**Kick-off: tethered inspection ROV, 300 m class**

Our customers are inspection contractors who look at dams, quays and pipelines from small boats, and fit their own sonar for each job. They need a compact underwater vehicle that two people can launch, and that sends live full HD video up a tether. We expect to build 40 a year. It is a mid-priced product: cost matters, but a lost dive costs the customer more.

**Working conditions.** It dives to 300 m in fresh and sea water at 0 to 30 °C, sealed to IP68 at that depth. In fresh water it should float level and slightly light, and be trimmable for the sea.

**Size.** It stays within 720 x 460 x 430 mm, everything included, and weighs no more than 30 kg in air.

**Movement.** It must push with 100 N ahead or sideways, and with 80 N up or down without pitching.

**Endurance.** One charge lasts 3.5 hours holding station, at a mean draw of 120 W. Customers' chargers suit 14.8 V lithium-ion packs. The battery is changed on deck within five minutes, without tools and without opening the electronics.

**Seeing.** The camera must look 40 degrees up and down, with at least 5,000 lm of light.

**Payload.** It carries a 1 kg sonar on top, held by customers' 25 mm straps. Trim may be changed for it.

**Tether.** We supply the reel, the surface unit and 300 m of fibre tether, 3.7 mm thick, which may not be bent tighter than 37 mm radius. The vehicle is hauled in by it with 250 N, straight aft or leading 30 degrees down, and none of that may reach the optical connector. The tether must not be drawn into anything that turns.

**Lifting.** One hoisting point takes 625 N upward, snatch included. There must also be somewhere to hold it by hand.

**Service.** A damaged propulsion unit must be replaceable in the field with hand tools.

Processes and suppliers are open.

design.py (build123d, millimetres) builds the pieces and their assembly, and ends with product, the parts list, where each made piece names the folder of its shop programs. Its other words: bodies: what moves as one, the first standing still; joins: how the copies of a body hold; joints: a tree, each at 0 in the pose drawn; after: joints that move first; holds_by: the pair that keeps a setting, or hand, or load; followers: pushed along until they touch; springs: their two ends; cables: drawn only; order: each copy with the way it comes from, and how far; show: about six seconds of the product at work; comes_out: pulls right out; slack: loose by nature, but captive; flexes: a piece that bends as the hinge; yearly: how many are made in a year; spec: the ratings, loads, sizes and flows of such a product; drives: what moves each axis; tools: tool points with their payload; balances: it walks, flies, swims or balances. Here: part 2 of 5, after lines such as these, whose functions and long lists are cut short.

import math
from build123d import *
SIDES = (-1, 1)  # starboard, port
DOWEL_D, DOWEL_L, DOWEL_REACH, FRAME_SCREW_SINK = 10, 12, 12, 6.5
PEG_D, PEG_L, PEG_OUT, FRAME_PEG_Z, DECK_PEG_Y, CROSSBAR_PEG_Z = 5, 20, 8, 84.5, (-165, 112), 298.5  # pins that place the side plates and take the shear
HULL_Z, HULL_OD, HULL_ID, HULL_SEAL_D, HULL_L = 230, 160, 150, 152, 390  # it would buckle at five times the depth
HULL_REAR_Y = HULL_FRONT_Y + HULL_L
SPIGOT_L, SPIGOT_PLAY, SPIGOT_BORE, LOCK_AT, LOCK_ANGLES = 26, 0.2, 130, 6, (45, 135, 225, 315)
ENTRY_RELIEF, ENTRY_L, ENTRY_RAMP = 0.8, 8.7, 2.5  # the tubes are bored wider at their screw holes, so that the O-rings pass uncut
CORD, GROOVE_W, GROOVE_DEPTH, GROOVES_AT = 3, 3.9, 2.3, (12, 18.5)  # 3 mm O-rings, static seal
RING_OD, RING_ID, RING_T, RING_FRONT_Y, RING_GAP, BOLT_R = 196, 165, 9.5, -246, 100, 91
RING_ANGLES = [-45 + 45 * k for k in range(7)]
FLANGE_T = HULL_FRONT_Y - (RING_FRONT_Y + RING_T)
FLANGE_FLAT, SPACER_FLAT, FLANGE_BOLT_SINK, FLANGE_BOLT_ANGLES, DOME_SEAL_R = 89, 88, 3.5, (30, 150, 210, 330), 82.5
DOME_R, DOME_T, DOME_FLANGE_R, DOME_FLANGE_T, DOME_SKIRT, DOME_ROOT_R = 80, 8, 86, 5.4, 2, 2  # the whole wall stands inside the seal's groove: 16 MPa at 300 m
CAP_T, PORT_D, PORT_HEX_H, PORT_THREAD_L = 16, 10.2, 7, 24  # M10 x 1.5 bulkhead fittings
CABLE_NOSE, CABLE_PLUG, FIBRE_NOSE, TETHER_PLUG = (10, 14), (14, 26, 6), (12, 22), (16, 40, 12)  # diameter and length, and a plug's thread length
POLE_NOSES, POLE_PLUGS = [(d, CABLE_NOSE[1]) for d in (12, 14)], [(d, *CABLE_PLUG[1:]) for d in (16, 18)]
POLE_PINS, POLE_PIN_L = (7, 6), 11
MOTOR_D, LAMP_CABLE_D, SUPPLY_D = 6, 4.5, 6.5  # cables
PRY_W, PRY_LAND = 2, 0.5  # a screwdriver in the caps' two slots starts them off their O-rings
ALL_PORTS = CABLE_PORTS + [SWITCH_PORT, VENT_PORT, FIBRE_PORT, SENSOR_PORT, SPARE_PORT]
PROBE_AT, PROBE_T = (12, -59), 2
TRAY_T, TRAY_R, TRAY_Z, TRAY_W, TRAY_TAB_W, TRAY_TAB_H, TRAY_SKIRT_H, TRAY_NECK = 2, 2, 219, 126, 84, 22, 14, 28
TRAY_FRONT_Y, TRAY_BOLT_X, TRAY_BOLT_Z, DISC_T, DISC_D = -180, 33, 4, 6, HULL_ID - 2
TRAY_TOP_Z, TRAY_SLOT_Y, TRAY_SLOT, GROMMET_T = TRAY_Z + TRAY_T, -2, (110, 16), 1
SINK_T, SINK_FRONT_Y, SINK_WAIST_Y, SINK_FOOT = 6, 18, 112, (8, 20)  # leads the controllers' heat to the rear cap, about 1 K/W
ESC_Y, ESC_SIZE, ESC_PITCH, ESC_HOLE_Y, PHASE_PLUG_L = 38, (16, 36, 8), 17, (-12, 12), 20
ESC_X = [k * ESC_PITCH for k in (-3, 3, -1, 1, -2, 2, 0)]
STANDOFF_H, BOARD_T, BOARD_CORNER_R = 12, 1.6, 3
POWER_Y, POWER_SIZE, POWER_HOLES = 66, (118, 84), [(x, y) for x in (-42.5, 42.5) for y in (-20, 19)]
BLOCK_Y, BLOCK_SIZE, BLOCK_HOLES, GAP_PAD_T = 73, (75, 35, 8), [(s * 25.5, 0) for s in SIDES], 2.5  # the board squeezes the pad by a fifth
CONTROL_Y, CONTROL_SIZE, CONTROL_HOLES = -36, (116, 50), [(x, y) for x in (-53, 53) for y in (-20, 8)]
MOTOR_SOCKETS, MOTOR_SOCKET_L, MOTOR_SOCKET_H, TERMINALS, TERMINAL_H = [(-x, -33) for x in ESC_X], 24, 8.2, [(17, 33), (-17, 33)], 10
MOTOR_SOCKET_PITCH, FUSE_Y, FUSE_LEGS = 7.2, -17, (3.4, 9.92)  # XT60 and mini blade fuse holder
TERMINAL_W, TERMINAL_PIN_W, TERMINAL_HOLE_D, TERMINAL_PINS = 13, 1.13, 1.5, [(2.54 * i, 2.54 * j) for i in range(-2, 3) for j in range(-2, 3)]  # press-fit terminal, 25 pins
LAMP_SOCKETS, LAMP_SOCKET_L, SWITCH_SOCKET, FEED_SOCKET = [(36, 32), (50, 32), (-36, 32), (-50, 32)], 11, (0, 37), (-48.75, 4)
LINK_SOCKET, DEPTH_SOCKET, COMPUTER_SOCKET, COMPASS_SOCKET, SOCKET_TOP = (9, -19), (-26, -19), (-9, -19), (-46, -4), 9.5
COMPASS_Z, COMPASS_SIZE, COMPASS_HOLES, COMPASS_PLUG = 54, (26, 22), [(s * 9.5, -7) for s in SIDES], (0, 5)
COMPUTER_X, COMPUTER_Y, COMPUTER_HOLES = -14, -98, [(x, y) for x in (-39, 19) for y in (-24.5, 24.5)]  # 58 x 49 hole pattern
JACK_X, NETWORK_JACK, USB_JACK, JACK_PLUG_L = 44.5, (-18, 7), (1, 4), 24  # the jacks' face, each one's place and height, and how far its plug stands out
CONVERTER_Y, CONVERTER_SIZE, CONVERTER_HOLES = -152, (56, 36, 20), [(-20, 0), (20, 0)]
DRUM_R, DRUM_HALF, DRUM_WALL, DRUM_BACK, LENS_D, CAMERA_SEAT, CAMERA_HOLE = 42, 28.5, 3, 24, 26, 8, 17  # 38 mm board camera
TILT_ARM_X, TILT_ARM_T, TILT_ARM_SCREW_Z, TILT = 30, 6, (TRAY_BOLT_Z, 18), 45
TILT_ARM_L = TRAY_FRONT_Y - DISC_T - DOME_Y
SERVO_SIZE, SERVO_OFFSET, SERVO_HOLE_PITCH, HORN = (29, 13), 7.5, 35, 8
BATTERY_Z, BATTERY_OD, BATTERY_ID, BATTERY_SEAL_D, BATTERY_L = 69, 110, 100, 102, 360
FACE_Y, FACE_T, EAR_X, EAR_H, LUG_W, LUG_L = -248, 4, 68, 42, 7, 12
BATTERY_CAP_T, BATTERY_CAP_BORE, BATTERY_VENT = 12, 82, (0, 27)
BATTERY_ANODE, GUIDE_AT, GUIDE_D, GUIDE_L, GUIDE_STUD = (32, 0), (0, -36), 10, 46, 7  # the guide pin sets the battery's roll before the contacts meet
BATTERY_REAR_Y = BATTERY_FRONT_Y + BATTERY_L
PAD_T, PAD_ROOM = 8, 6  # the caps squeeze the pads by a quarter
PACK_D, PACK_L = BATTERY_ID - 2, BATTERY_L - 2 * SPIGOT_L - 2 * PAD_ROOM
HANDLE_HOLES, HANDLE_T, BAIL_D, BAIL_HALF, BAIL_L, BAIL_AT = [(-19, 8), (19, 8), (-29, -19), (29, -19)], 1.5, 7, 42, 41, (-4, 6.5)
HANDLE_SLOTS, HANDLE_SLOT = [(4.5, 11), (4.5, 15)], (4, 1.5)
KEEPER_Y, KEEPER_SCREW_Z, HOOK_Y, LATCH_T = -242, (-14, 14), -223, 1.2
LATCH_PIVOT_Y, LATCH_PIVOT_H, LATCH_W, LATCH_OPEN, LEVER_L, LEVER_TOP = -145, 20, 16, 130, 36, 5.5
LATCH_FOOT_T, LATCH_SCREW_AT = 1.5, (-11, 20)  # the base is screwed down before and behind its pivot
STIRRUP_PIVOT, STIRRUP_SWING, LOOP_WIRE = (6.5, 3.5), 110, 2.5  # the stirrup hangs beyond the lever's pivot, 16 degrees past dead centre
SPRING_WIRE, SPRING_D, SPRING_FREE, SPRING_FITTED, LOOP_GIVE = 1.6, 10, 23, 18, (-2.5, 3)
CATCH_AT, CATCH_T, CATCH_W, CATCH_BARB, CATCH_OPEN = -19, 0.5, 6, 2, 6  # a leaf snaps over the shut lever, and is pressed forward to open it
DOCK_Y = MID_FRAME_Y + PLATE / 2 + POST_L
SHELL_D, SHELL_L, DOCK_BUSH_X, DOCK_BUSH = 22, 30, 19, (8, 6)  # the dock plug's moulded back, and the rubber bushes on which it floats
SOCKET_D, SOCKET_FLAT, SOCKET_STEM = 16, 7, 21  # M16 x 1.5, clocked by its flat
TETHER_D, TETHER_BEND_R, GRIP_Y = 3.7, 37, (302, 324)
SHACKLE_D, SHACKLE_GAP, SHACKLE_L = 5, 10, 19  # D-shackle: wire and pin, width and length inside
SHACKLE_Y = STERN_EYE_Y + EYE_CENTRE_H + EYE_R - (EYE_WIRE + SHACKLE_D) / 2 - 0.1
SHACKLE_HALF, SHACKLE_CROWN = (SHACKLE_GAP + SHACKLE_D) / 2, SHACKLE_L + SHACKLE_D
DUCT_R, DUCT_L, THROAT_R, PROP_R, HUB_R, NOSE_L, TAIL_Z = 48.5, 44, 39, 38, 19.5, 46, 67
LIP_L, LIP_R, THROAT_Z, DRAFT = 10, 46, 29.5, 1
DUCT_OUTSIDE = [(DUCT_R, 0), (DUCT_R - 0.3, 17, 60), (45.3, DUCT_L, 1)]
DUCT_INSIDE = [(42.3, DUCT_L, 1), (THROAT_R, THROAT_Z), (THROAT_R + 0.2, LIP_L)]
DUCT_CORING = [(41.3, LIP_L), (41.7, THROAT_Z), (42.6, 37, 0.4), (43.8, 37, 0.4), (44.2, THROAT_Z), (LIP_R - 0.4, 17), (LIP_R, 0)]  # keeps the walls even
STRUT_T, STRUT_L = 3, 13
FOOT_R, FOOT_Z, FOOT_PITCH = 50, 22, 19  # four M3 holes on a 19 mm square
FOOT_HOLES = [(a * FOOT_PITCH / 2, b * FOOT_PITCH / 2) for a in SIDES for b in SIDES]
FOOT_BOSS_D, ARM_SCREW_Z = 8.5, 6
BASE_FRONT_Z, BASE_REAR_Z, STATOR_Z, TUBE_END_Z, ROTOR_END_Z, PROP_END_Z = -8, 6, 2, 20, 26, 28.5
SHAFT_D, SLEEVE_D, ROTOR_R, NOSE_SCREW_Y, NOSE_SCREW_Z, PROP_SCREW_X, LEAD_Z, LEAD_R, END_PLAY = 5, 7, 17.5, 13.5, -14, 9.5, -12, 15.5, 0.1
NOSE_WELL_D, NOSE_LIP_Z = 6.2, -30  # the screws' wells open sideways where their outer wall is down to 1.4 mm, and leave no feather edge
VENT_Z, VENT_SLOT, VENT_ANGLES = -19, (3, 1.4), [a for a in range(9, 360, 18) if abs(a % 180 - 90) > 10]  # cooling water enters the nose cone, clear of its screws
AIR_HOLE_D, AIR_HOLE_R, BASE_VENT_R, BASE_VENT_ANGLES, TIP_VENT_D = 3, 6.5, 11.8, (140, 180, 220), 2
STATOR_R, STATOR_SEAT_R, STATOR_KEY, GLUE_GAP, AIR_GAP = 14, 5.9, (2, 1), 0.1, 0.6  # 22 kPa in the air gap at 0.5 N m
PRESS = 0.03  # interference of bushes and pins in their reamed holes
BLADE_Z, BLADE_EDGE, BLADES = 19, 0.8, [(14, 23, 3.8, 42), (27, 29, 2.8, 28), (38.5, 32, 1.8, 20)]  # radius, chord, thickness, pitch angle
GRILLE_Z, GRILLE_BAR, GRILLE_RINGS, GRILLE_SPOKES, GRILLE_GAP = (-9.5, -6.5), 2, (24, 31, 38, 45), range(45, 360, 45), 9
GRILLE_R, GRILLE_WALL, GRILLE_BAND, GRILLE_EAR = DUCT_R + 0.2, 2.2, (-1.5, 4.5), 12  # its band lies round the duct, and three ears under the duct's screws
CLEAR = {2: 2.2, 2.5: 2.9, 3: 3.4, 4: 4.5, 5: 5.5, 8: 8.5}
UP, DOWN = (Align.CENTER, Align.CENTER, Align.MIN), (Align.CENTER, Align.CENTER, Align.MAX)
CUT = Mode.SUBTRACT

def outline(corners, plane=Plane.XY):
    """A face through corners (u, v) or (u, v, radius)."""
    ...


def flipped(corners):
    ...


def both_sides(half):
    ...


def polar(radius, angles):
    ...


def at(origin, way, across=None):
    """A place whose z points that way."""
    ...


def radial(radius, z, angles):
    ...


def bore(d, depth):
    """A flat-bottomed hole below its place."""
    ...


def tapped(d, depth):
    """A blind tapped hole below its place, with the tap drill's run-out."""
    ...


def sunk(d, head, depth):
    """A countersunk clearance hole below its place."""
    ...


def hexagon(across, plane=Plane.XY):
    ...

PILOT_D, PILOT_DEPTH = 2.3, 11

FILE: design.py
SHACKLE_PIN_L = SHACKLE_GAP + 2 * SHACKLE_D + 0.4


def make_shackle_pin():
    with BuildPart() as pin:
        revolve(outline([(0, 2), (SHACKLE_D - 0.5, 2, 0.5), (SHACKLE_D - 0.5, 0), *shank(SHACKLE_D, SHACKLE_PIN_L)], Plane.XZ), Axis.Z)
        extrude(outline(both_sides([(4, 1), (4, 10, 3.5)]), Plane.XZ), 1.25, both=True)
        with Locations(at((0, 0, 6), (0, 1, 0))):
            Hole(1.25)  # for the mousing wire
    return pin.part


def make_tether_grip():
    """A boot moulded on the tether, with a cord loop that takes the pull; z runs aft from the middle of the shackle's crown."""
    front, rear = (y - SHACKLE_Y - SHACKLE_CROWN for y in GRIP_Y)
    cord, bight = 2.5, SHACKLE_D / 2 + 1.35
    with BuildPart() as grip:
        with BuildLine(Plane.XZ) as path:
            Line((-bight, front + 2), (-bight, 0))
            ThreePointArc((-bight, 0), (0, -bight), (bight, 0))
            Line((bight, 0), (bight, front + 2))
        wire = path.wire()
        with BuildSketch(Plane(wire @ 0, z_dir=wire % 0)):
            Circle(cord / 2)
        sweep(path=wire)
        revolve(outline([(TETHER_D / 2, front), (7, front, 0.5), (7, front + 8), (3.5, rear), (TETHER_D / 2, rear)], Plane.XZ), Axis.Z)
    return grip.part


def make_peg():
    with BuildPart() as peg:
        with Locations((0, 0, PEG_OUT)):
            Cylinder(PEG_D / 2, PEG_L, align=DOWN)
        chamfer(peg.edges().filter_by(GeomType.CIRCLE), 0.6)
    return peg.part


def make_cross_dowel():
    with BuildPart() as dowel:
        Cylinder(DOWEL_D / 2 - 0.1, DOWEL_L, rotation=(90, 0, 0))
        chamfer(dowel.edges().filter_by(GeomType.CIRCLE), 0.5)
        Hole(5 / 2)
        with Locations((0, -DOWEL_L / 2, 0)):
            Box(1.2, 3, DOWEL_D, mode=CUT)
    return dowel.part


# ================================================================ housings
def spigot(seal_d):
    """A cap's spigot, (r, z) from the shoulder at z = 0 down to its lead-in, with two O-ring grooves."""
    r, floor = (seal_d - SPIGOT_PLAY) / 2, seal_d / 2 - GROOVE_DEPTH
    grooves = [p for z in GROOVES_AT for p in ((r, -z), (floor, -z), (floor, -z - GROOVE_W), (r, -z - GROOVE_W))]
    return [(r + ENTRY_RELIEF, 0), (r + ENTRY_RELIEF, 0.5 - ENTRY_L), (r, 0.5 - ENTRY_L - ENTRY_RELIEF), *grooves, (r, 1.5 - SPIGOT_L), (r - 0.5, -SPIGOT_L)]


def tube_profile(od, bore_d, seal_d, length):
    entry = seal_d / 2 + ENTRY_RELIEF
    end = [(od / 2, 0.5), (od / 2 - 0.5, 0), (entry + 0.4, 0), (entry, 1), (entry, ENTRY_L), (seal_d / 2, ENTRY_L + ENTRY_RAMP),
           (seal_d / 2, SPIGOT_L + 1), (bore_d / 2, SPIGOT_L + 3)]
    return end + [(r, length - z) for r, z in reversed(end)]


LOCK_TAP = 6.5
LOCK_HEAD = 6.8


def pressure_tube(od, bore_d, seal_d, length):
    with BuildPart() as tube:
        revolve(outline(tube_profile(od, bore_d, seal_d, length), Plane.XZ), Axis.Z)
        with Locations(*radial(od / 2, LOCK_AT, LOCK_ANGLES), *radial(od / 2, length - LOCK_AT, LOCK_ANGLES)):
            add(sunk(CLEAR[3], LOCK_HEAD, 8), mode=CUT)
    return tube.part


def make_main_tube():
    return pressure_tube(HULL_OD, HULL_ID, HULL_SEAL_D, HULL_L)


def make_battery_tube():
    return pressure_tube(BATTERY_OD, BATTERY_ID, BATTERY_SEAL_D, BATTERY_L)


def lock_places(seal_d):
    return radial(spigot(seal_d)[0][0], -LOCK_AT, LOCK_ANGLES)


def cap_profile(od, seal_d, thick, pocket_d):
    return [(0, thick), (od / 2 - 1, thick), (od / 2, thick - 1), (od / 2, 0), *spigot(seal_d), (pocket_d / 2 + 0.5, -SPIGOT_L),
            (pocket_d / 2, 0.5 - SPIGOT_L), (pocket_d / 2, 0), (0, 0)]


def pry_floor(seal_d):
    return spigot(seal_d)[0][0] + PRY_LAND


def end_cap(od, seal_d, thick, pocket_d, pry=True):
    with BuildPart() as cap:
        revolve(outline(cap_profile(od, seal_d, thick, pocket_d), Plane.XZ), Axis.Z)
        with Locations(*lock_places(seal_d)):
            add(tapped(3, LOCK_TAP), mode=CUT)
        if pry:
            with Locations(*[(s * (pry_floor(seal_d) + 5), 0, 0) for s in SIDES]):
                Box(10, od, PRY_W, align=UP, mode=CUT)
    return cap.part


TRAY_BOLTS = [(s * TRAY_BOLT_X, TRAY_BOLT_Z) for s in SIDES]
CAP_TAP, HANDLE_TAP = 9, 7.6


def make_rear_cap():
    blank = end_cap(HULL_OD, HULL_SEAL_D, CAP_T, SPIGOT_BORE)
    with BuildPart() as cap:
        add(blank)
        with Locations(*ALL_PORTS):
            Hole(PORT_D / 2)
        with Locations(*[at((*p, 0), (0, 0, -1)) for p in TRAY_BOLTS]):
            add(tapped(4, CAP_TAP), mode=CUT)
        with Locations(at((-PROBE_AT[0], PROBE_AT[1], 0), (0, 0, -1))):
            add(tapped(3, CAP_TAP), mode=CUT)
        with Locations((0, 0, CAP_T)):
            add(tapped(4, CAP_TAP), mode=CUT)
    return cap.part


def make_battery_lid():
    blank = end_cap(BATTERY_OD, BATTERY_SEAL_D, BATTERY_CAP_T, BATTERY_CAP_BORE, pry=False)
    with BuildPart() as cap:
        add(blank)
        with Locations(*[(*p, BATTERY_CAP_T) for p in HANDLE_HOLES]):
            add(tapped(4, HANDLE_TAP), mode=CUT)
    return cap.part


def socket_hole():
    with BuildSketch() as sketch:
        Circle(SOCKET_D / 2 + 0.1)
        with Locations((0, -SOCKET_FLAT - 0.05)):
            Rectangle(SOCKET_D, 2, align=(Align.CENTER, Align.MAX), mode=CUT)
        fillet(sketch.vertices().group_by(Axis.Y)[0], 3.5)
    return sketch.sketch


GUIDE_TAP = GUIDE_STUD + 1.2


def make_battery_base():
    blank, hole = end_cap(BATTERY_OD, BATTERY_SEAL_D, BATTERY_CAP_T, BATTERY_CAP_BORE), socket_hole()
    with BuildPart() as cap:
        add(blank)
        extrude(hole, BATTERY_CAP_T, mode=CUT)
        with Locations(BATTERY_VENT):
            Hole(PORT_D / 2)
        with Locations((*GUIDE_AT, BATTERY_CAP_T)):
            add(tapped(5, GUIDE_TAP), mode=CUT)
        with Locations((*BATTERY_ANODE, BATTERY_CAP_T)):
            add(tapped(4, HANDLE_TAP), mode=CUT)
    return cap.part


FLANGE_PROFILE = [(SPIGOT_BORE / 2, FLANGE_T - 1), (SPIGOT_BORE / 2 + 1, FLANGE_T), (RING_OD / 2 - 0.5, FLANGE_T), (RING_OD / 2, FLANGE_T - 0.5),
                  (RING_OD / 2, 0), *spigot(HULL_SEAL_D), (SPIGOT_BORE / 2 + 1, -SPIGOT_L), (SPIGOT_BORE / 2, 1 - SPIGOT_L)]


def make_front_flange():
    with BuildPart() as flange:
        revolve(outline(FLANGE_PROFILE, Plane.XZ), Axis.Z)
        with BuildSketch(Plane.XY.offset(FLANGE_T)):
            Circle(DOME_SEAL_R + GROOVE_W / 2)
            Circle(DOME_SEAL_R - GROOVE_W / 2, mode=CUT)
        extrude(amount=-GROOVE_DEPTH, mode=CUT)
        with Locations((0, -FLANGE_FLAT - 10, 0)):
            Box(RING_OD, 20, FLANGE_T, align=UP, mode=CUT)
        with Locations(*[(*p, FLANGE_T) for p in polar(BOLT_R, RING_ANGLES)]):
            add(bore(4, FLANGE_T), mode=CUT)  # M4
        with Locations(*[(*p, FLANGE_T) for p in polar(BOLT_R, FLANGE_BOLT_ANGLES)]):
            add(bore(5, FLANGE_T), mode=CUT)  # M5
        with Locations(*lock_places(HULL_SEAL_D)):
            add(tapped(3, LOCK_TAP), mode=CUT)
    return flange.part


def make_dome():
    with BuildPart() as dome:
        with BuildSketch(Plane.XZ) as section:
            with Locations((0, DOME_SKIRT)):
                Circle(DOME_R)
            Rectangle(DOME_FLANGE_R, DOME_FLANGE_T, align=Align.MIN)
            with Locations((0, DOME_SKIRT)):
                Circle(DOME_R - DOME_T, mode=CUT)
            Rectangle(DOME_R - DOME_T, DOME_SKIRT, align=Align.MIN, mode=CUT)
            Rectangle(2 * DOME_R, 2 * DOME_R, align=Align.MIN, mode=Mode.INTERSECT)
            fillet(section.vertices().sort_by_distance((DOME_R, DOME_FLANGE_T, 0))[0], DOME_ROOT_R)
        revolve(axis=Axis.Z)
    return dome.part


RING_SINK = 3
RING_PROFILE = [(DOME_FLANGE_R + 0.3, 0), (RING_OD / 2, 0), (RING_OD / 2, RING_T - 0.5), (RING_OD / 2 - 0.5, RING_T), (RING_ID / 2 + 0.5, RING_T),
                (RING_ID / 2, RING_T - 0.5), (RING_ID / 2, DOME_FLANGE_T), (DOME_FLANGE_R + 0.3, DOME_FLANGE_T)]


def make_dome_ring():
    with BuildPart() as ring:
        revolve(outline(RING_PROFILE, Plane.XZ), Axis.Z)
        with Locations((0, -RING_OD / 2, 0)):
            Box(RING_GAP, RING_OD / 2, RING_T, align=UP, mode=CUT)
        with Locations(*[(*p, RING_T) for p in polar(BOLT_R, RING_ANGLES)]):
            CounterBoreHole(CLEAR[4] / 2, 3.75, RING_SINK)
    return ring.part


def face_profile():
    with BuildSketch() as sketch:
        Circle(BATTERY_OD / 2)
        Rectangle(2 * EAR_X, EAR_H)
        fillet(sketch.vertices().filter_by(lambda v: abs(abs(v.Y) - EAR_H / 2) < 0.01 and abs(v.X) < EAR_X - 1), 4.5)
    return sketch.sketch


KEEPER_BACK = KEEPER_Y - FACE_Y
FACE_LUG_HOLES = [at((s * EAR_X, v, FACE_T - KEEPER_BACK), (s, 0, 0)) for s in SIDES for v in KEEPER_SCREW_Z]


def make_battery_face():
    with BuildPart() as face:
        extrude(face_profile(), FACE_T)
        with Locations(*[(s * (EAR_X - LUG_W / 2), 0, FACE_T) for s in SIDES]):
            Box(LUG_W, EAR_H, LUG_L, align=DOWN)
        with Locations(*HANDLE_HOLES):
            Hole(CLEAR[4] / 2)
        with Locations(*FACE_LUG_HOLES):
            add(bore(3, LUG_W), mode=CUT)  # M3
    return face.part


def make_handle_plate():
    v, h = BAIL_AT
    with BuildPart() as plate:
        extrude(outline(both_sides([(36, -24, 3), (36, v - 8), (46, v - 8, 2), (46, 22, 3)])), HANDLE_T)
        with Locations((0, v, h)):
            Cylinder(BAIL_D / 2 + 2.5, 58, rotation=(0, 90, 0))
        for s in SIDES:
            extrude(outline([(v + BAIL_D / 2 + 0.1, 1), (21, 1), (8, 13, 8), (v + BAIL_D / 2 + 0.1, 13, 1)], Plane.YZ.offset(s * 37)), 9, both=True)
            with Locations(at((s * 22, v, h), (s, 1, 0))):
                Cylinder(BAIL_D / 2 + 2, 14, align=UP)  # the knuckle sweeps up into the cheek
        with BuildSketch():
            with Locations(*HANDLE_SLOTS):
                SlotOverall(*HANDLE_SLOT)
        extrude(amount=HANDLE_T, mode=CUT)
        with Locations((0, v, h)):
            Cylinder(BAIL_D / 2 + 0.1, 100, rotation=(0, 90, 0), mode=CUT)
        with Locations(*HANDLE_HOLES):
            Hole(CLEAR[4] / 2)
    return plate.part


def make_handle_bail():
    with BuildPart() as bail:
        with BuildLine() as path:
            FilletPolyline(*both_sides([(BAIL_HALF, 0), (BAIL_HALF, -BAIL_L)]), radius=7, close=True)
        wire = path.wire()
        with BuildSketch(Plane(wire @ 0, z_dir=wire % 0)):
            Circle(BAIL_D / 2)
        sweep(path=wire)
    return bail.part


HOOK_REACH, HOOK_GAP, HOOK_LIP = HOOK_Y - KEEPER_Y, LOOP_WIRE + 0.3, 3
LOOP_RUN = (LATCH_PIVOT_Y + STIRRUP_PIVOT[0] - (HOOK_Y - LOOP_WIRE / 2), LATCH_PIVOT_H + STIRRUP_PIVOT[1] - (LATCH_T + LOOP_WIRE / 2))
LOOP_L, LOOP_TILT = math.hypot(*LOOP_RUN), math.degrees(math.atan2(LOOP_RUN[1], LOOP_RUN[0]))
LOOP_EYE, LOOP_STEM, STIRRUP_H, SPRING_Y = (19, 24), 4, 6, 32 - LOOP_L  # the eye's width and length; the spring's seat, from the stirrup's pivot
CHEEK_X = LATCH_W / 2 - LATCH_T - 0.3


def make_keeper():
    """y runs aft, z stands off the ear; the hook's lip holds the loop down."""
    t, y, top = LATCH_T, HOOK_REACH, LATCH_T + HOOK_GAP
    with BuildPart() as keeper:
        extrude(outline(both_sides([(20, -5.5, 4), (20, 6, 5), (6, 11, 3), (6, y)])), t)
        extrude(outline([(y, 0), (y + t, 0, 0.8), (y + t, top + t, 2), (y - HOOK_LIP, top + t), (y - HOOK_LIP, top), (y, top, 0.8)], Plane.YZ), 6, both=True)
        with Locations(*[(v, 0) for v in KEEPER_SCREW_Z]):
            Hole(CLEAR[3] / 2)
    return keeper.part


def make_latch_base():
    """Its origin lies under the pivot. The cheeks run on to the rear screw as ribs; the tab between them stops the open lever."""
    t, high, (front, rear) = LATCH_FOOT_T, LATCH_PIVOT_H, LATCH_SCREW_AT
    stop = Vector(-8, LEVER_TOP + LATCH_T).rotate(Axis.Z, -LATCH_OPEN)
    cheek = [(front - 6, 0), (rear + 4, 0), (rear + 4, 5, 2), (6, high - 5), (3, high + 3, 2), (-3, high + 3, 2), (front - 6, 5, 2)]
    with BuildPart() as base:
        extrude(outline(both_sides([(LATCH_W / 2, -LEVER_L, 2), (LATCH_W / 2, rear + 5, 2)])), t)
        for s in SIDES:
            extrude(outline(cheek, Plane.YZ.offset(s * (CHEEK_X - t / 2))), t / 2, both=True)
        with Locations((0, stop.X + t / 2, 0)):
            Box(2 * CHEEK_X, t, high + stop.Y, align=UP)
        with Locations((0, 0, high)):
            Cylinder(1.5, LATCH_W, rotation=(0, 90, 0))
        with Locations(*[(0, y, t) for y in LATCH_SCREW_AT]):
            Hole(CLEAR[3] / 2, t)
    return base.part


def make_latch_lever():
    """Its origin lies on the pivot. Shut, its feet stand on the base; near the end of its swing two lugs lift stirrup and loop off the keeper."""
    t, top, foot = LATCH_T, LEVER_TOP, LATCH_FOOT_T - LATCH_PIVOT_H
    web = [(-5, top), (-5, top + t), (-LEVER_L, top + t, 4), (-LEVER_L - 8, top + t + 4), (-LEVER_L - 8.5, top + 4.1), (-LEVER_L - 0.3, top, 5)]
    side = [(2 - LEVER_L, top + t), (2 - LEVER_L, foot), (7 - LEVER_L, foot), (14 - LEVER_L, -4, 3), (14, -4, 4), (14, top + t, 4)]
    lifter = Pos(0, *STIRRUP_PIVOT) * Rot(LOOP_TILT + STIRRUP_SWING, 0, 0)
    with BuildPart() as lever:
        extrude(outline(web, Plane.YZ), LATCH_W / 2, both=True)
        for s in SIDES:
            extrude(outline(side, Plane.YZ.offset(s * (LATCH_W - t) / 2)), t / 2, both=True)
            with Locations(lifter * Pos(s * (LATCH_W / 2 + 0.5), -5, -STIRRUP_H / 2)):
                Box(3, 2, t, align=DOWN)
        Cylinder(1.55, 2 * LATCH_W, rotation=(0, 90, 0), mode=CUT)
        with Locations((0, *STIRRUP_PIVOT)):
            Cylinder(1.55, LATCH_W, rotation=(0, 90, 0), mode=CUT)
        with Locations((0, LATCH_SCREW_AT[0])):
            Hole(3.2)
        with Locations((0, CATCH_AT + CATCH_T + 0.2, top)):
            Box(CATCH_W + 1, 9, 3 * t, align=(Align.CENTER, Align.MAX, Align.CENTER), mode=CUT)
    return lever.part


def make_latch_stirrup():
    """Riveted to the lever's sides; the spring sits on its bridge. Its origin lies between the rivets."""
    t, inner, front = LATCH_T, LATCH_W / 2 + 0.3, SPRING_Y - LATCH_T
    with BuildPart() as stirrup:
        with BuildSketch():
            add(outline(both_sides([(inner + t, front, 2 * t), (inner + t, STIRRUP_H / 2)])))
            add(outline(both_sides([(inner, SPRING_Y, t), (inner, STIRRUP_H)])), mode=CUT)
        extrude(amount=SPRING_D / 2, both=True)
        taper = both_sides([(SPRING_D / 2, front), (SPRING_D / 2, SPRING_Y + 4), (STIRRUP_H / 2, SPRING_Y + 24), (STIRRUP_H / 2, STIRRUP_H / 2, STIRRUP_H / 2 - 0.1)])
        extrude(outline(taper, Plane.ZY), LATCH_W, both=True, mode=Mode.INTERSECT)
        with Locations(*[at((s * inner, 0, 0), (-s, 0, 0)) for s in SIDES]):
            Cylinder(1.5, t + 0.3, align=UP)
        with Locations(at((0, SPRING_Y, 0), (0, 1, 0))):
            Hole(LOOP_STEM / 2 + 0.1, t)
    return stirrup.part


def make_latch_loop():
    """A wire eye on a stem, drawn in the stirrup's frame. A shoulder meets the bridge when it is unhooked, a sleeve inside the spring under overload."""
    (wide, long), front, end = LOOP_EYE, SPRING_Y - LATCH_T + LOOP_GIVE[0], SPRING_Y + SPRING_FITTED
    r, sleeve, heel = LOOP_STEM / 2, SPRING_D / 2 - SPRING_WIRE - 0.3, long - LOOP_L
    stem = [(0, heel - 2), (sleeve, heel - 2), (sleeve, front), (r, front), (r, SPRING_Y + LOOP_GIVE[1]), (sleeve, SPRING_Y + LOOP_GIVE[1]), (sleeve, end),
            (SPRING_D / 2, end), (SPRING_D / 2, end + 2, 0.5), (0, end + 2)]
    with BuildPart() as loop:
        with BuildLine() as path:
            FilletPolyline(*both_sides([(wide / 2, -LOOP_L), (wide / 2, heel)]), radius=2.5, close=True)
        wire = path.wire()
        with BuildSketch(Plane(wire @ 0, z_dir=wire % 0)):
            Circle(LOOP_WIRE / 2)
        sweep(path=wire)
        revolve(outline(stem), Axis.Y)
    return loop.part


CATCH_H = LATCH_PIVOT_H + LEVER_TOP + LATCH_T + 0.05


def make_latch_catch():
    """A leaf riveted to the base, in whose frame it is drawn; the ramp over its barb lets the closing lever by."""
    t, y, foot, tip = CATCH_T, CATCH_AT, LATCH_FOOT_T, CATCH_AT + CATCH_T + CATCH_BARB
    leaf = [(y - 7, foot), (y + t, foot, 1.5), (y + t, CATCH_H), (tip, CATCH_H), (tip, CATCH_H + t), (y, CATCH_H + 6), (y - t, CATCH_H + 5.8), (tip - 1.5 * t, CATCH_H + t),
            (y, CATCH_H + t), (y, foot + t, 1), (y - 7, foot + t)]
    with BuildPart() as catch:
        extrude(outline(leaf, Plane.YZ), CATCH_W / 2, both=True)
    return catch.part


def make_cell_pack():
    cells = [(18.5 * (i + j / 2 - 0.5), 18.5 * math.sqrt(3) / 2 * (j - 1 / 3)) for j, row in ((-1, (0, 1, 2)), (0, (-1, 0, 1, 2)), (1, (-1, 0, 1)), (2, (-1, 0))) for i in row]
    with BuildPart() as pack:
        with Locations(*cells):
            Cylinder(9, 272, align=UP)
        with Locations(*[(0, 0, k * 68) for k in range(5)]):
            Cylinder(PACK_D / 2, 4, align=UP)
        with Locations((0, 0, 276)):
            Cylinder(PACK_D / 2, PACK_L - 276, align=UP)  # protection board, fuse and thermistor
    return pack.part


def pad_profile():
    with BuildSketch() as sketch:
        Circle(PACK_D / 2)
        Circle(BATTERY_CAP_BORE / 2, mode=CUT)
    return sketch.sketch


def make_pack_pad():
    with BuildPart() as pad:
        extrude(pad_profile(), PAD_T)
    return pad.part


# Place in the socket, which faces aft, and diameter: unlike pins keep the poles right. Plus lies to starboard, in line with its cable
PLUG_H, PIN_L, PINS = 10, 12, [(-s * 5, d) for s, d in zip(SIDES, POLE_PINS)]
SOCKET_H, SOCKET_TAIL = DOCK_Y - BATTERY_REAR_Y - BATTERY_CAP_T - PLUG_H, (13, 10)


def make_battery_socket():  # its live contacts lie sunk; the pack's two leads plug into its tail
    with BuildPart() as socket:
        extrude(hexagon(24), SOCKET_H)
        Cylinder(SOCKET_D / 2, SOCKET_STEM, align=DOWN)
        Cylinder(SOCKET_TAIL[0] / 2, SOCKET_STEM + SOCKET_TAIL[1], align=DOWN)
        with Locations((0, -SOCKET_FLAT - 1, 0)):
            Box(SOCKET_D, 2, SOCKET_STEM, align=DOWN, mode=CUT)
        add(tube(21.4, 17.2, 0, 1.15), mode=CUT)
        for x, d in PINS:
            with Locations((x, 0, SOCKET_H)):
                add(sunk(d + 0.05, d + 2.4, PIN_L + 1), mode=CUT)
    return socket.part


def make_dock_plug():  # moulded in one with its two cables, so that no live metal is wet
    with BuildPart() as plug:
        with BuildSketch(Plane.XY.offset(1)):
            SlotOverall(2 * DOCK_BUSH_X + 16, 26)
            with Locations(*[(s * DOCK_BUSH_X, 0) for s in SIDES]):
                Circle(DOCK_BUSH[0] / 2, mode=CUT)
        extrude(amount=DOCK_BUSH[1] - 2)
        revolve(outline([(0, PLUG_H), (SHELL_D / 2, PLUG_H, 1), (SHELL_D / 2, -SHELL_L, 2), (0, -SHELL_L)], Plane.XZ), Axis.Z)
        for x, d in PINS:
            with Locations((-x, 0, PLUG_H)):
                Cylinder(d / 2, PIN_L, align=UP)
        chamfer(plug.edges().group_by(Axis.Z)[-1], 1)
    return plug.part


def make_dock_bush():
    r, high = DOCK_BUSH[0] / 2, DOCK_BUSH[1]
    with BuildPart() as bush:
        revolve(outline([(2.5, 0), (r + 2, 0), (r + 2, 1), (r, 1), (r, high - 1), (r + 2, high - 1), (r + 2, high), (2.5, high)], Plane.XZ), Axis.Z)
    return bush.part


def make_guide_pin():
    r = GUIDE_D / 2
    return socket_screw([(0, GUIDE_L), (2.3, GUIDE_L), (r, GUIDE_L - 6), (r, 0), *shank(5, GUIDE_STUD)], 3, GUIDE_L, 4)


def port_fitting(top_d, top_h):
    """An M10 x 1.5 bulkhead fitting with the groove for its face seal."""
    with BuildPart() as fitting:
        extrude(hexagon(16), PORT_HEX_H)
        Cylinder(top_d / 2, top_h, align=UP)
        chamfer(fitting.edges().group_by(Axis.Z)[-1], 0.8)
        Cylinder(5, PORT_THREAD_L, align=DOWN)
        revolve(outline([(5.3, 0), (7.4, 0), (7.4, 1.15), (5.3, 1.15)], Plane.XZ), Axis.Z, mode=CUT)
    return fitting.part


def screwed_plug(nose, size, cable_d):
    """A keyed plug whose sleeve screws over a bulkhead's nose; its origin lies on the nose's face. Its contacts aren't drawn"""
    (d, long, grip), r = size, nose[0] / 2
    with BuildPart() as plug:
        revolve(outline([(0, 0), (r, 0), (r, -grip), (d / 2 - 0.5, -grip), (d / 2, 0.5 - grip), (d / 2, 0.55 * long - grip), (d / 2 - 1.5, 0.6 * long - grip),
                         (cable_d / 2 + 1, long - grip), (0, long - grip)], Plane.XZ), Axis.Z)
    return plug.part


def make_bulkhead():
    return port_fitting(*CABLE_NOSE)


def make_cable_plug():
    return screwed_plug(CABLE_NOSE, CABLE_PLUG, 6.5)


def make_pole_bulkhead(pole):
    blank, nose_h = port_fitting(*POLE_NOSES[pole]), POLE_NOSES[pole][1]
    with BuildPart() as bulkhead:
        add(blank)
        Cylinder(POLE_PINS[pole] / 2, nose_h + POLE_PIN_L, align=UP)
        chamfer(bulkhead.edges().group_by(Axis.Z)[-1], 1)
    return bulkhead.part


def make_pole_plug(pole):  # its contact, which is live while a battery is docked, lies sunk
    blank = screwed_plug(POLE_NOSES[pole], POLE_PLUGS[pole], SUPPLY_D)
    with BuildPart() as plug:
        add(blank)
        Cylinder(POLE_PINS[pole] / 2 + 0.025, POLE_PIN_L + 1, align=UP, mode=CUT)
    return plug.part


def make_vent_plug():
    return port_fitting(13, 16)


def make_blank_plug():
    return port_fitting(12, 9)


def make_depth_sensor():
    return port_fitting(11, 12)


def make_main_switch():
    return port_fitting(15, 24)


def make_fibre_connector():
    return port_fitting(*FIBRE_NOSE)


def make_tether_plug():
    return screwed_plug(FIBRE_NOSE, TETHER_PLUG, TETHER_D)


def make_anode():
    with BuildPart() as anode:
        Cylinder(10, 8, align=UP)
        chamfer(anode.edges().group_by(Axis.Z)[-1], 2)
        Hole(CLEAR[4] / 2)
    return anode.part


def make_leak_probe():
    with BuildPart() as probe:
        extrude(outline([(-4, -3.5, 1), (12, -3.5, 1), (12, 3.5, 1), (-4, 3.5, 1)]), PROBE_T)
        Hole(CLEAR[3] / 2)
    return probe.part


# ================================================================ electronics
POWER_STANDOFFS = [(x, POWER_Y + y) for x, y in POWER_HOLES]
CONTROL_STANDOFFS = [(x, CONTROL_Y + y) for x, y in CONTROL_HOLES]
COMPUTER_STANDOFFS = [(COMPUTER_X + x, COMPUTER_Y + y) for x, y in COMPUTER_HOLES]
ESC_SCREWS = [(x, ESC_Y + y) for x in ESC_X for y in ESC_HOLE_Y]
BLOCK_SCREWS = [(x, BLOCK_Y + y) for x, y in BLOCK_HOLES]
CONVERTER_SCREWS = [(x, CONVERTER_Y + y) for x, y in CONVERTER_HOLES]
STANDOFF_D, STANDOFFS = 4.2, POWER_STANDOFFS + CONTROL_STANDOFFS + COMPUTER_STANDOFFS
TRAY_BEND = TRAY_T + TRAY_R
TRAY_SKIRT_Y = (TRAY_FRONT_Y + 12, HULL_REAR_Y - TRAY_NECK)

def tray_floor():
    side = TRAY_W / 2 - TRAY_BEND
    with BuildSketch() as sketch:
        add(outline(both_sides([(TRAY_TAB_W / 2, TRAY_FRONT_Y + TRAY_BEND), (TRAY_TAB_W / 2, TRAY_SKIRT_Y[0], 2), (side, TRAY_SKIRT_Y[0]), (side, TRAY_SKIRT_Y[1])])))
        with Locations((0, TRAY_SLOT_Y)):
            RectangleRounded(*TRAY_SLOT, 2, mode=CUT)
        with Locations(*ESC_SCREWS, *CONVERTER_SCREWS, *BLOCK_SCREWS):
            Circle(CLEAR[3] / 2, mode=CUT)
    return sketch.sketch


def make_tray():
    floor, t = tray_floor(), TRAY_T
    with BuildPart() as tray:
        extrude(floor, t)
        with Locations(*STANDOFFS):
            Hole(STANDOFF_D / 2)
        y = TRAY_FRONT_Y
        tab = [(y + TRAY_BEND, 0), (y, 0, TRAY_BEND), (y, TRAY_TAB_H), (y + t, TRAY_TAB_H), (y + t, t, TRAY_R), (y + TRAY_BEND, t)]
        extrude(outline(tab, Plane.YZ), TRAY_TAB_W / 2, both=True)
        with Locations(*[at((x, y + t, HULL_Z + z - TRAY_Z), (0, 1, 0)) for x, z in TRAY_BOLTS]):
            add(bore(CLEAR[3], t), mode=CUT)
        x, low = TRAY_W / 2, t - TRAY_SKIRT_H
        skirt = [(x - TRAY_BEND, t), (x, t, TRAY_BEND), (x, low), (x - t, low), (x - t, 0, TRAY_R), (x - TRAY_BEND, 0)]
        for side in (skirt, flipped(skirt)):
            extrude(outline(side, Plane.XZ.offset(-TRAY_SKIRT_Y[1])), TRAY_SKIRT_Y[1] - TRAY_SKIRT_Y[0])
    return tray.part


SINK_FOOT_Y = HULL_REAR_Y - SINK_FOOT[0]
SINK_BOLTS = [at((x, SINK_FOOT_Y, HULL_Z + z - TRAY_TOP_Z), (0, -1, 0)) for x, z in TRAY_BOLTS]


def sink_profile():
    wide, neck = TRAY_W / 2 - TRAY_BEND, TRAY_TAB_W / 2
    return outline(both_sides([(wide, SINK_FRONT_Y, 2), (wide, SINK_WAIST_Y, 10), (neck, TRAY_SKIRT_Y[1], 10), (neck, HULL_REAR_Y)]))


def make_heat_plate():  # it carries the tray, and lies on the cap and under the controllers with thermal paste
    with BuildPart() as plate:
        extrude(sink_profile(), SINK_T)
        with Locations((0, SINK_FOOT_Y + SINK_FOOT[0] / 2, 0)):
            Box(TRAY_TAB_W, *SINK_FOOT, align=UP)
        with Locations(*ESC_SCREWS):
            Hole(CLEAR[3] / 2)
        with Locations(*BLOCK_SCREWS):
            Hole(3 / 2)  # M3
        with Locations(*SINK_BOLTS):
            add(bore(CLEAR[4], SINK_FOOT[0]), mode=CUT)
    return plate.part


BLOCK_SINKS = [at((*p, 0), (0, 0, -1)) for p in BLOCK_HOLES]


def make_heat_block():  # its screws draw it against the tray, and that against the heat plate, with thermal paste between them
    with BuildPart() as heat_block:
        Box(*BLOCK_SIZE, align=UP)
        with Locations(*BLOCK_SINKS):
            add(sunk(CLEAR[3], LOCK_HEAD, BLOCK_SIZE[2]), mode=CUT)
    return heat_block.part


def make_gap_pad():
    with BuildPart() as pad:
        Box(*BLOCK_SIZE[:2], GAP_PAD_T, align=DOWN)
    return pad.part


def make_slot_grommet():
    long, wide = TRAY_SLOT
    with BuildPart() as grommet:
        for z in (-GROMMET_T, TRAY_T):
            with BuildSketch(Plane.XY.offset(z)):
                RectangleRounded(long + 4, wide + 4, 4)
            extrude(amount=GROMMET_T)
        with BuildSketch():
            RectangleRounded(long, wide, 2)
        extrude(amount=TRAY_T)
        with BuildSketch():
            RectangleRounded(long - 2 * GROMMET_T, wide - 2 * GROMMET_T, 2 - GROMMET_T)
        extrude(amount=2 * TRAY_T, both=True, mode=CUT)
    return grommet.part


TILT_ARM_BOLTS = [(s * TRAY_BOLT_X, z) for s in SIDES for z in TILT_ARM_SCREW_Z]


DISC_TAPS = [PROBE_AT] + [(u, COMPASS_Z + v) for u, v in COMPASS_HOLES]


def disc_profile():
    with BuildSketch() as sketch:
        Circle(DISC_D / 2)
        with Locations((0, 26)):
            SlotOverall(44, 20, mode=CUT)
        with Locations((50, 16)):
            Circle(7, mode=CUT)
    return sketch.sketch


def make_tray_disc():
    with BuildPart() as disc:
        extrude(disc_profile(), DISC_T)
        with Locations(*TILT_ARM_BOLTS):
            Hole(CLEAR[3] / 2)
        with Locations(*DISC_TAPS):
            Hole(3 / 2)  # M3
    return disc.part


TILT_ARM_TAP = 12


def tilt_arm_profile(servo):
    """u runs aft from the tilt axis, v up."""
    nose = -15 if servo else -10
    with BuildSketch() as sketch:
        add(outline([(nose, -12, 8), (TILT_ARM_L, -12), (TILT_ARM_L, 24), (TILT_ARM_L - 16, 24, 6), (24, 12, 10), (nose, 12, 8)]))
        if servo:
            with Locations((SERVO_OFFSET, 0)):
                RectangleRounded(SERVO_SIZE[0] + 0.6, SERVO_SIZE[1] + 0.6, 1.7, mode=CUT)
    return sketch.sketch


SERVO_HOLES = [(SERVO_OFFSET + s * SERVO_HOLE_PITCH / 2, 0) for s in SIDES]
TILT_ARM_HOLES = [at((TILT_ARM_L, v, TILT_ARM_T / 2), (1, 0, 0)) for v in TILT_ARM_SCREW_Z]


def make_servo_arm():
    with BuildPart() as arm:
        extrude(tilt_arm_profile(servo=True), TILT_ARM_T)
        with Locations(*SERVO_HOLES):
            Hole(2 / 2)  # M2
        with Locations(*TILT_ARM_HOLES):
            add(tapped(3, TILT_ARM_TAP), mode=CUT)
    return arm.part


def make_pivot_arm():
    with BuildPart() as arm:
        extrude(tilt_arm_profile(servo=False), TILT_ARM_T)
        Hole((SLEEVE_D - PRESS) / 2)
        with Locations(*TILT_ARM_HOLES):
            add(tapped(3, TILT_ARM_TAP), mode=CUT)
    return arm.part


TILT_PIN_HOLE, TILT_PIN_SEAT = 18, 9
CAMERA_HOLES = [(a * CAMERA_HOLE, b * CAMERA_HOLE) for a in SIDES for b in SIDES]


def make_camera_cradle():
    """z is the line of sight, x the tilt axis."""
    with BuildPart() as cradle:
        Cylinder(DRUM_R, 2 * DRUM_HALF, rotation=(0, 90, 0))
        fillet(cradle.edges().filter_by(GeomType.CIRCLE), 8)
        with BuildPart(mode=CUT) as room:
            Cylinder(DRUM_R - DRUM_WALL, 2 * (DRUM_HALF - DRUM_WALL), rotation=(0, 90, 0))
            fillet(room.edges().filter_by(GeomType.CIRCLE), 8 - DRUM_WALL)
        with Locations((0, 0, -DRUM_BACK)):
            Box(100, 100, 50, align=DOWN, mode=CUT)
        with Locations((0, 0, -CAMERA_SEAT)):
            Box(2 * DRUM_HALF - 2, 44, 2 * CAMERA_SEAT - 1, align=UP)
        Hole(LENS_D / 2 + 0.5)
        with Locations(*[at((*p, -CAMERA_SEAT), (0, 0, -1)) for p in CAMERA_HOLES]):
            add(bore(1.7, 7), mode=CUT)
        with Locations(at((-DRUM_HALF, 0, 0), (-1, 0, 0))):
            Hole((SHAFT_D - PRESS) / 2, TILT_PIN_HOLE)
        with Locations((DRUM_HALF, 0, 0)):
            Box(13, HORN + 0.3, HORN + 0.3, mode=CUT)
    return cradle.part


def make_camera():
    with BuildPart() as camera:
        with Locations((0, 0, -CAMERA_SEAT)):
            Box(38, 38, BOARD_T, align=DOWN)
            Box(26, 26, 12, align=DOWN)
            Cylinder(LENS_D / 2, DRUM_R + CAMERA_SEAT + 4, align=UP)
        with Locations(*CAMERA_HOLES):
            Hole(1.2)
        with Locations((0, 0, DRUM_R + 4)):
            Cone(7, LENS_D / 2 - 2, 2.5, align=DOWN, mode=CUT)
    return camera.part


def make_servo_case():
    """z runs outboard along the tilt axis from the top of the case."""
    with BuildPart() as case:
        with BuildSketch():
            with Locations((SERVO_OFFSET, 0)):
                RectangleRounded(*SERVO_SIZE, 1.7)
        extrude(amount=27)
        with Locations((SERVO_OFFSET, 0, TILT_ARM_T)):
            Box(40, SERVO_SIZE[1] - 1, 2, align=UP)
        with Locations(*SERVO_HOLES):
            Hole(CLEAR[2] / 2)
        Cylinder(3.05, 5, align=UP, mode=CUT)
    return case.part


def make_servo_output():
    with BuildPart() as output:
        with Locations((0, 0, -1)):
            Cylinder(3, 5.9, align=UP)
            Box(HORN, HORN, 7, align=DOWN)
    return output.part


def block(size, holes):
    """A potted module with tapped M3 holes in its aluminium base."""
    with BuildPart() as module:
        Box(*size, align=UP)
        fillet(module.edges().filter_by(Axis.Z), 1.5)
        with Locations(*[at((*p, 0), (0, 0, -1)) for p in holes]):
            add(bore(3, 5.5), mode=CUT)
    return module.part


def make_speed_controller():
    module = block(ESC_SIZE, [(0, y) for y in ESC_HOLE_Y])
    with BuildPart() as controller:
        add(module)
        keyed = [(-7, 0.5), (7, 0.5), (7, 5.5), (5, 7.5), (-7, 7.5)]
        extrude(outline(keyed, Plane.XZ.offset(-ESC_SIZE[1] / 2)), -PHASE_PLUG_L)  # socket and plug of the three phases
    return controller.part


def make_fibre_converter():
    return block(CONVERTER_SIZE, CONVERTER_HOLES)


def make_computer():
    with BuildPart() as computer:
        with BuildSketch():
            RectangleRounded(85, 56, 3)
        extrude(amount=BOARD_T)
        with Locations(*COMPUTER_HOLES):
            Hole(2.75 / 2)
        with Locations((JACK_X - 21 / 2, NETWORK_JACK[0], BOARD_T)):
            Box(21, 16, 13.5, align=UP)
        with Locations(*[(JACK_X - 17 / 2, USB_JACK[0] + dy, BOARD_T) for dy in (0, 18)]):
            Box(17, 13, 16, align=UP)
        for (y, z), size in ((NETWORK_JACK, (12, 10)), (USB_JACK, (15, 7))):
            with Locations((JACK_X + JACK_PLUG_L / 2, y, BOARD_T + z)):
                Box(JACK_PLUG_L, *size)  # plug
        with Locations((-10, 24.5, BOARD_T)):
            Box(50, 5, 8.5, align=UP)
        with Locations((-14, 0, BOARD_T)):
            Box(15, 15, 7, align=UP)
    return computer.part


def bare_board(size, holes, legs=()):
    with BuildPart() as board:
        with BuildSketch():
            RectangleRounded(*size, BOARD_CORNER_R)
            with Locations(*holes):
                Circle(3.2 / 2, mode=CUT)
            for d, places in legs:
                with Locations(*places):
                    Circle(d / 2, mode=CUT)
        extrude(amount=BOARD_T)
    return board.part


def upright_socket(poles):
    """A keyed 2.5 mm header with its plug."""
    with BuildPart() as socket:
        Box(2.5 * poles + 2.4, 5.8, 7, align=UP)
        Box(2.5 * poles + 0.7, 4.2, SOCKET_TOP, align=UP)
    return socket.part


def make_compass():
    board, socket = bare_board(COMPASS_SIZE, COMPASS_HOLES), upright_socket(4)
    with BuildPart() as compass:
        add(board)
        with Locations((*COMPASS_PLUG, BOARD_T)):
            add(socket)
        with Locations((0, COMPASS_HOLES[0][1], BOARD_T)):
            Box(3, 3, 1, align=UP)
    return compass.part


def make_lamp_socket():
    with BuildPart() as socket:
        extrude(outline(both_sides([(5, -2), (5, LAMP_SOCKET_L - 2), (4.1, LAMP_SOCKET_L - 2), (4.1, LAMP_SOCKET_L)])), 6)
    return socket.part


def make_motor_socket():
    with BuildPart() as socket:
        extrude(outline([(-7.8, 0), (7.8, 0), (7.8, MOTOR_SOCKET_H, 3), (-7.8, MOTOR_SOCKET_H)], Plane.XZ.offset(-2)), MOTOR_SOCKET_L + 2)
    return socket.part


def make_power_terminal():
    with BuildPart() as terminal:
        Box(TERMINAL_W, TERMINAL_W, TERMINAL_H + 4, align=UP)
        with Locations(at((0, 0, TERMINAL_H), (0, 1, 0))):
            Cylinder(3.8, 9, align=UP)
        with Locations(*TERMINAL_PINS):
            Box(TERMINAL_PIN_W, TERMINAL_PIN_W, 3.5, align=DOWN)  # square pins, 1.6 over the corners, which bite into the plated holes
    return terminal.part


def make_power_board():
    sockets = [(x + s * MOTOR_SOCKET_PITCH / 2, y) for x, y in MOTOR_SOCKETS for s in SIDES]
    holders = [(x + s * FUSE_LEGS[0] / 2, FUSE_Y - dy) for x, _ in MOTOR_SOCKETS for s in SIDES for dy in (0, FUSE_LEGS[1])]
    terminals = [(x + u, y + v) for x, y in TERMINALS for u, v in TERMINAL_PINS]
    return bare_board(POWER_SIZE, POWER_HOLES, [(2.7, sockets), (1.78, holders), (TERMINAL_HOLE_D, terminals)])


def make_control_board():
    return bare_board(CONTROL_SIZE, CONTROL_HOLES)


# ================================================================ thrusters
QUARTERS = (0, 90, 180, 270)
INSERT_D, INSERT_L, INSERT_HOLE_L = 4, 5, 5.6
PLASTIC_SCREW, PLASTIC_HEAD, PLASTIC_PILOT = 2.5, 4.8, 2
AIR_HOLES, TIP_VENT_L = polar(AIR_HOLE_R, LOCK_ANGLES), 6


def ogive(shoulder_z, tip_z, radius, tip_r):
    """Half section of the tail cone: drafted up to its shoulder, then an arc to a small tip."""
    lean = math.tan(math.radians(DRAFT))
    shoulder = (radius - lean * (shoulder_z - THROAT_Z), shoulder_z)
    with BuildSketch(Plane.XZ) as sketch:
        with BuildLine():
            Polyline((tip_r, tip_z), (0, tip_z), (0, THROAT_Z), (radius, THROAT_Z), shoulder)
            TangentArc(shoulder, (tip_r, tip_z), tangent=(-lean, 1))
        make_face()
    return sketch.sketch


def cone_hollow():
    return ogive(35, TAIL_Z - 3, HUB_R - 2.5, 0.6)


INSERT_PLACES = [at((FOOT_R, u, FOOT_Z + v), (1, 0, 0)) for u, v in FOOT_HOLES]
DUCT_SCREW_ANGLES = QUARTERS[1:]  # none lies under the foot, so motor and propeller come out of a duct that stays on its mount
DUCT_SCREW_PLACES = radial(DUCT_R - 0.1, ARM_SCREW_Z, DUCT_SCREW_ANGLES)


def tail_cone():
    """The cone with its four struts, still solid."""
    cone, strut = ogive(35, TAIL_Z, HUB_R, TIP_VENT_D / 2 + 0.3), both_sides([(STRUT_T / 2, THROAT_Z), (STRUT_T / 2 - 0.5, THROAT_Z + STRUT_L, 0.9)])
    with BuildPart() as tail:
        revolve(cone, Axis.Z)
        for angle in LOCK_ANGLES:
            extrude(outline(strut, Plane.YZ.offset(HUB_R - 3.5)).rotate(Axis.Z, angle), 27)
    return tail.part


def foot_bosses():
    with BuildPart() as bosses:
        with Locations(*INSERT_PLACES):
            Cone(FOOT_BOSS_D / 2 + 0.2, FOOT_BOSS_D / 2, 6.5, align=DOWN)
    return bosses.part


def make_duct():
    tail, bosses, hollow = tail_cone(), foot_bosses(), cone_hollow()
    with BuildPart() as duct:
        revolve(outline(DUCT_OUTSIDE + DUCT_INSIDE + [(THROAT_R + 0.2, 0)], Plane.XZ), Axis.Z)
        add([tail, bosses])
        revolve(outline(DUCT_CORING + [(THROAT_R - 1, 0), (THROAT_R - 1, LIP_L)], Plane.XZ), Axis.Z, mode=CUT)
        revolve(hollow, Axis.Z, mode=CUT)
        with Locations(*INSERT_PLACES):
            add(bore(INSERT_D, INSERT_HOLE_L), mode=CUT)
        with Locations(*DUCT_SCREW_PLACES):
            add(sunk(CLEAR[2.5], PLASTIC_HEAD, 4), mode=CUT)
        with Locations((0, 0, TAIL_Z)):
            add(bore(TIP_VENT_D, TIP_VENT_L), mode=CUT)
    return duct.part


LIP_PROFILE = [(LIP_R - 0.25, 0), (LIP_R - 0.5, LIP_L), (THROAT_R + 0.2, LIP_L), (THROAT_R + 0.2, 7, 8), (43.5, 0, 3)]  # the duct's bell mouth


def make_motor_base():
    with BuildPart() as base:
        revolve(outline([((SLEEVE_D - PRESS) / 2, BASE_FRONT_Z), (6, BASE_FRONT_Z), (6, -3), (HUB_R - 2.5, -3), (HUB_R - 2.5, BASE_FRONT_Z), (HUB_R, BASE_FRONT_Z),
                         (HUB_R, BASE_REAR_Z), (ROTOR_R + 0.5, BASE_REAR_Z), (ROTOR_R + 0.5, 0), (7.5, 0), (7.5, STATOR_Z), (STATOR_SEAT_R, STATOR_Z),
                         (STATOR_SEAT_R, TUBE_END_Z - 0.3), (STATOR_SEAT_R - 0.3, TUBE_END_Z), ((SLEEVE_D - PRESS) / 2, TUBE_END_Z)], Plane.XZ), Axis.Z)
        with Locations((-STATOR_SEAT_R, 0, STATOR_Z)):
            Box(2 * STATOR_KEY[1], STATOR_KEY[0], TUBE_END_Z - STATOR_Z - 2, align=UP)  # key for the stator
        for angle in QUARTERS:
            with BuildSketch(Plane(Vector(HUB_R - 1.2, 0, -1).rotate(Axis.Z, angle), (0, 0, 1), Vector(1, 0, 0).rotate(Axis.Z, angle))):
                SlotOverall(13, 4)
            with BuildSketch(Plane(Vector(LIP_R - 2, 0, ARM_SCREW_Z - 0.5).rotate(Axis.Z, angle), (0, 0, 1), Vector(1, 0, 0).rotate(Axis.Z, angle))):
                SlotOverall(8, 4)
            loft()
        revolve(outline(LIP_PROFILE, Plane.XZ), Axis.Z)
        with Locations(*radial(LIP_R, ARM_SCREW_Z, DUCT_SCREW_ANGLES)):
            add(bore(PLASTIC_PILOT, 6.5), mode=CUT)
        with Locations(*[(0, s * NOSE_SCREW_Y, BASE_FRONT_Z) for s in SIDES]):
            Cylinder(3.8, -BASE_FRONT_Z, align=UP)
            Cylinder(PILOT_D / 2, -BASE_FRONT_Z, align=UP, mode=CUT)
        with Locations((11.8, 0, 0)):
            Box(8.4, 8, 8, mode=CUT)  # way for the motor's lead
        with Locations(*polar(BASE_VENT_R, BASE_VENT_ANGLES)):
            Hole(AIR_HOLE_D / 2)
    return base.part


def nose_section(wall):
    with BuildSketch(Plane.XZ) as sketch:
        with Locations((0, -20)):
            Ellipse(HUB_R - wall, NOSE_L - 20 - wall)
            Rectangle(HUB_R, 30, align=Align.MIN, mode=CUT)
            Rectangle(HUB_R - wall, 20 + BASE_FRONT_Z, align=Align.MIN)
        with Locations((0, BASE_FRONT_Z)):
            Rectangle(HUB_R + 1, NOSE_L, align=(Align.MIN, Align.MAX), mode=Mode.INTERSECT)
    return sketch.sketch


def make_nose_cone():
    outside, inside = nose_section(0), nose_section(2.5)
    with BuildPart() as nose:
        revolve(outside, Axis.Z)
        with BuildPart(mode=CUT):
            revolve(inside, Axis.Z)
            with Locations(*[(0, s * NOSE_SCREW_Y, 0) for s in SIDES]):
                Cylinder(4.6, NOSE_L, align=DOWN, mode=CUT)
        with Locations(*[(0, s * NOSE_SCREW_Y, NOSE_SCREW_Z) for s in SIDES]):
            Cylinder(NOSE_WELL_D / 2, NOSE_L, align=DOWN, mode=CUT)
            Cylinder(1.6, 10, align=UP, mode=CUT)
        with BuildSketch(*[Plane(p) for p in radial(NOSE_SCREW_Y, NOSE_LIP_Z - NOSE_L / 2, (90, 270))]):
            SlotOverall(NOSE_L, NOSE_WELL_D, rotation=90)
        extrude(amount=HUB_R - NOSE_SCREW_Y, mode=CUT)
        with BuildSketch(Plane.YZ.offset(HUB_R - 5)):
            with Locations((0, LEAD_Z + 5)):
                SlotOverall(17, 7, rotation=90)
        extrude(amount=6, mode=CUT)
        with BuildSketch(*[Plane(p) for p in radial(HUB_R + 1, VENT_Z, VENT_ANGLES)]):
            SlotOverall(*VENT_SLOT, rotation=90)
        extrude(amount=-4, mode=CUT)
    return nose.part


GRILLE_SCREW_PLACES = radial(GRILLE_R + GRILLE_WALL, ARM_SCREW_Z, DUCT_SCREW_ANGLES)


def make_intake_grille():
    (front, back), (low, high), half, outer = GRILLE_Z, GRILLE_BAND, GRILLE_BAR / 2, GRILLE_R + GRILLE_WALL
    spoke = [(GRILLE_RINGS[0] - 0.5, front + 0.3), (outer - 0.3, front + 0.3, 5), (outer - 0.3, 0), (GRILLE_R + 0.3, 0), (GRILLE_R + 0.3, back - 0.3, 2), (GRILLE_RINGS[0] - 0.5, back - 0.3)]
    with BuildPart() as grille:
        for r in GRILLE_RINGS:
            revolve(outline([(r - half, front, 0.9), (r + half, front, 0.9), (r + half, back, 0.9), (r - half, back, 0.9)], Plane.XZ), Axis.Z)
        revolve(outline([(GRILLE_R, low, 0.5), (outer, low, 1), (outer, high), (GRILLE_R, high)], Plane.XZ), Axis.Z)
        ear = outline([(GRILLE_R, high), (outer, high), (outer, ARM_SCREW_Z + 5, 0.8), (GRILLE_R + 0.5, ARM_SCREW_Z + 5), (GRILLE_R, ARM_SCREW_Z + 3.5)], Plane.XZ)
        for angle in DUCT_SCREW_ANGLES:
            revolve(ear.rotate(Axis.Z, angle - GRILLE_EAR / 2), Axis.Z, GRILLE_EAR)
        for angle in GRILLE_SPOKES:
            extrude(outline(spoke, Plane.XZ).rotate(Axis.Z, angle), half, both=True)
        for s in SIDES:
            extrude(outline(spoke, Plane.XZ.offset(s * (GRILLE_GAP / 2 + half - 0.3))), half, both=True)
        Box(2 * outer, GRILLE_GAP, DUCT_L, align=(Align.MIN, Align.CENTER, Align.CENTER), mode=CUT)
        with Locations(*GRILLE_SCREW_PLACES):
            add(sunk(CLEAR[2.5], PLASTIC_HEAD, 4), mode=CUT)
    return grille.part


def foil(chord, thick):
    """A lens with fine round edges, which works alike both ways round."""
    u, e = (chord - BLADE_EDGE) / 2, BLADE_EDGE / 2
    with BuildSketch() as sketch:
        with BuildLine():
            for s in SIDES:
                ThreePointArc((-s * u, s * e), (0, s * thick / 2), (s * u, s * e))
                ThreePointArc((s * u, s * e), (s * chord / 2, 0), (s * u, -s * e))
        make_face()
    return sketch.sketch


def propeller(hand):
    sections = [foil(chord, thick) for _, chord, thick, _ in BLADES]
    with BuildPart() as blade:
        for (radius, _, _, angle), section in zip(BLADES, sections):
            with BuildSketch(Plane.YZ.offset(radius)):
                with Locations((0, BLADE_Z)):
                    add(section, rotation=hand * angle)
        loft()
        Cylinder(PROP_R, DUCT_L, align=UP, mode=Mode.INTERSECT)
    with BuildPart() as prop:
        with Locations((0, 0, PROP_END_Z)):
            Cylinder(HUB_R, PROP_END_Z - BASE_REAR_Z - 0.8, align=DOWN)
        with PolarLocations(0, 3, start_angle=30):
            add(blade.part)
        Cylinder(ROTOR_R + 0.3, ROTOR_END_Z, align=UP, mode=CUT)
        with Locations(*[(s * PROP_SCREW_X, 0, PROP_END_Z) for s in SIDES]):
            add(sunk(CLEAR[3], LOCK_HEAD, 4), mode=CUT)
        with Locations(*AIR_HOLES):
            Hole(AIR_HOLE_D / 2)
    return prop.part


def make_right_propeller():
    return propeller(1)


def make_left_propeller():
    return propeller(-1)


def make_stator():
    with BuildPart() as stator:
        with BuildSketch(Plane.XY.offset(STATOR_Z)):
            Circle(STATOR_R)
            with PolarLocations(STATOR_R - 1.5, 9, start_angle=20):
                Rectangle(7, 1.6, mode=CUT)  # slots between the nine wound teeth
            Circle(STATOR_SEAT_R + GLUE_GAP, mode=CUT)
            with Locations((-STATOR_SEAT_R, 0)):
                Rectangle(2 * (STATOR_KEY[1] + GLUE_GAP), STATOR_KEY[0] + 2 * GLUE_GAP, mode=CUT)
        extrude(amount=TUBE_END_Z - STATOR_Z)
        with Locations((10, 0, STATOR_Z)):
            Box(4, 4, 4, align=DOWN)
        with Locations((LEAD_R - 3.75, 0, 0)):
            Box(7.5, 7, 3.5 - LEAD_Z, align=DOWN)  # potted lead
    return stator.part


COLLAR_Z = BASE_FRONT_Z - 1 - END_PLAY
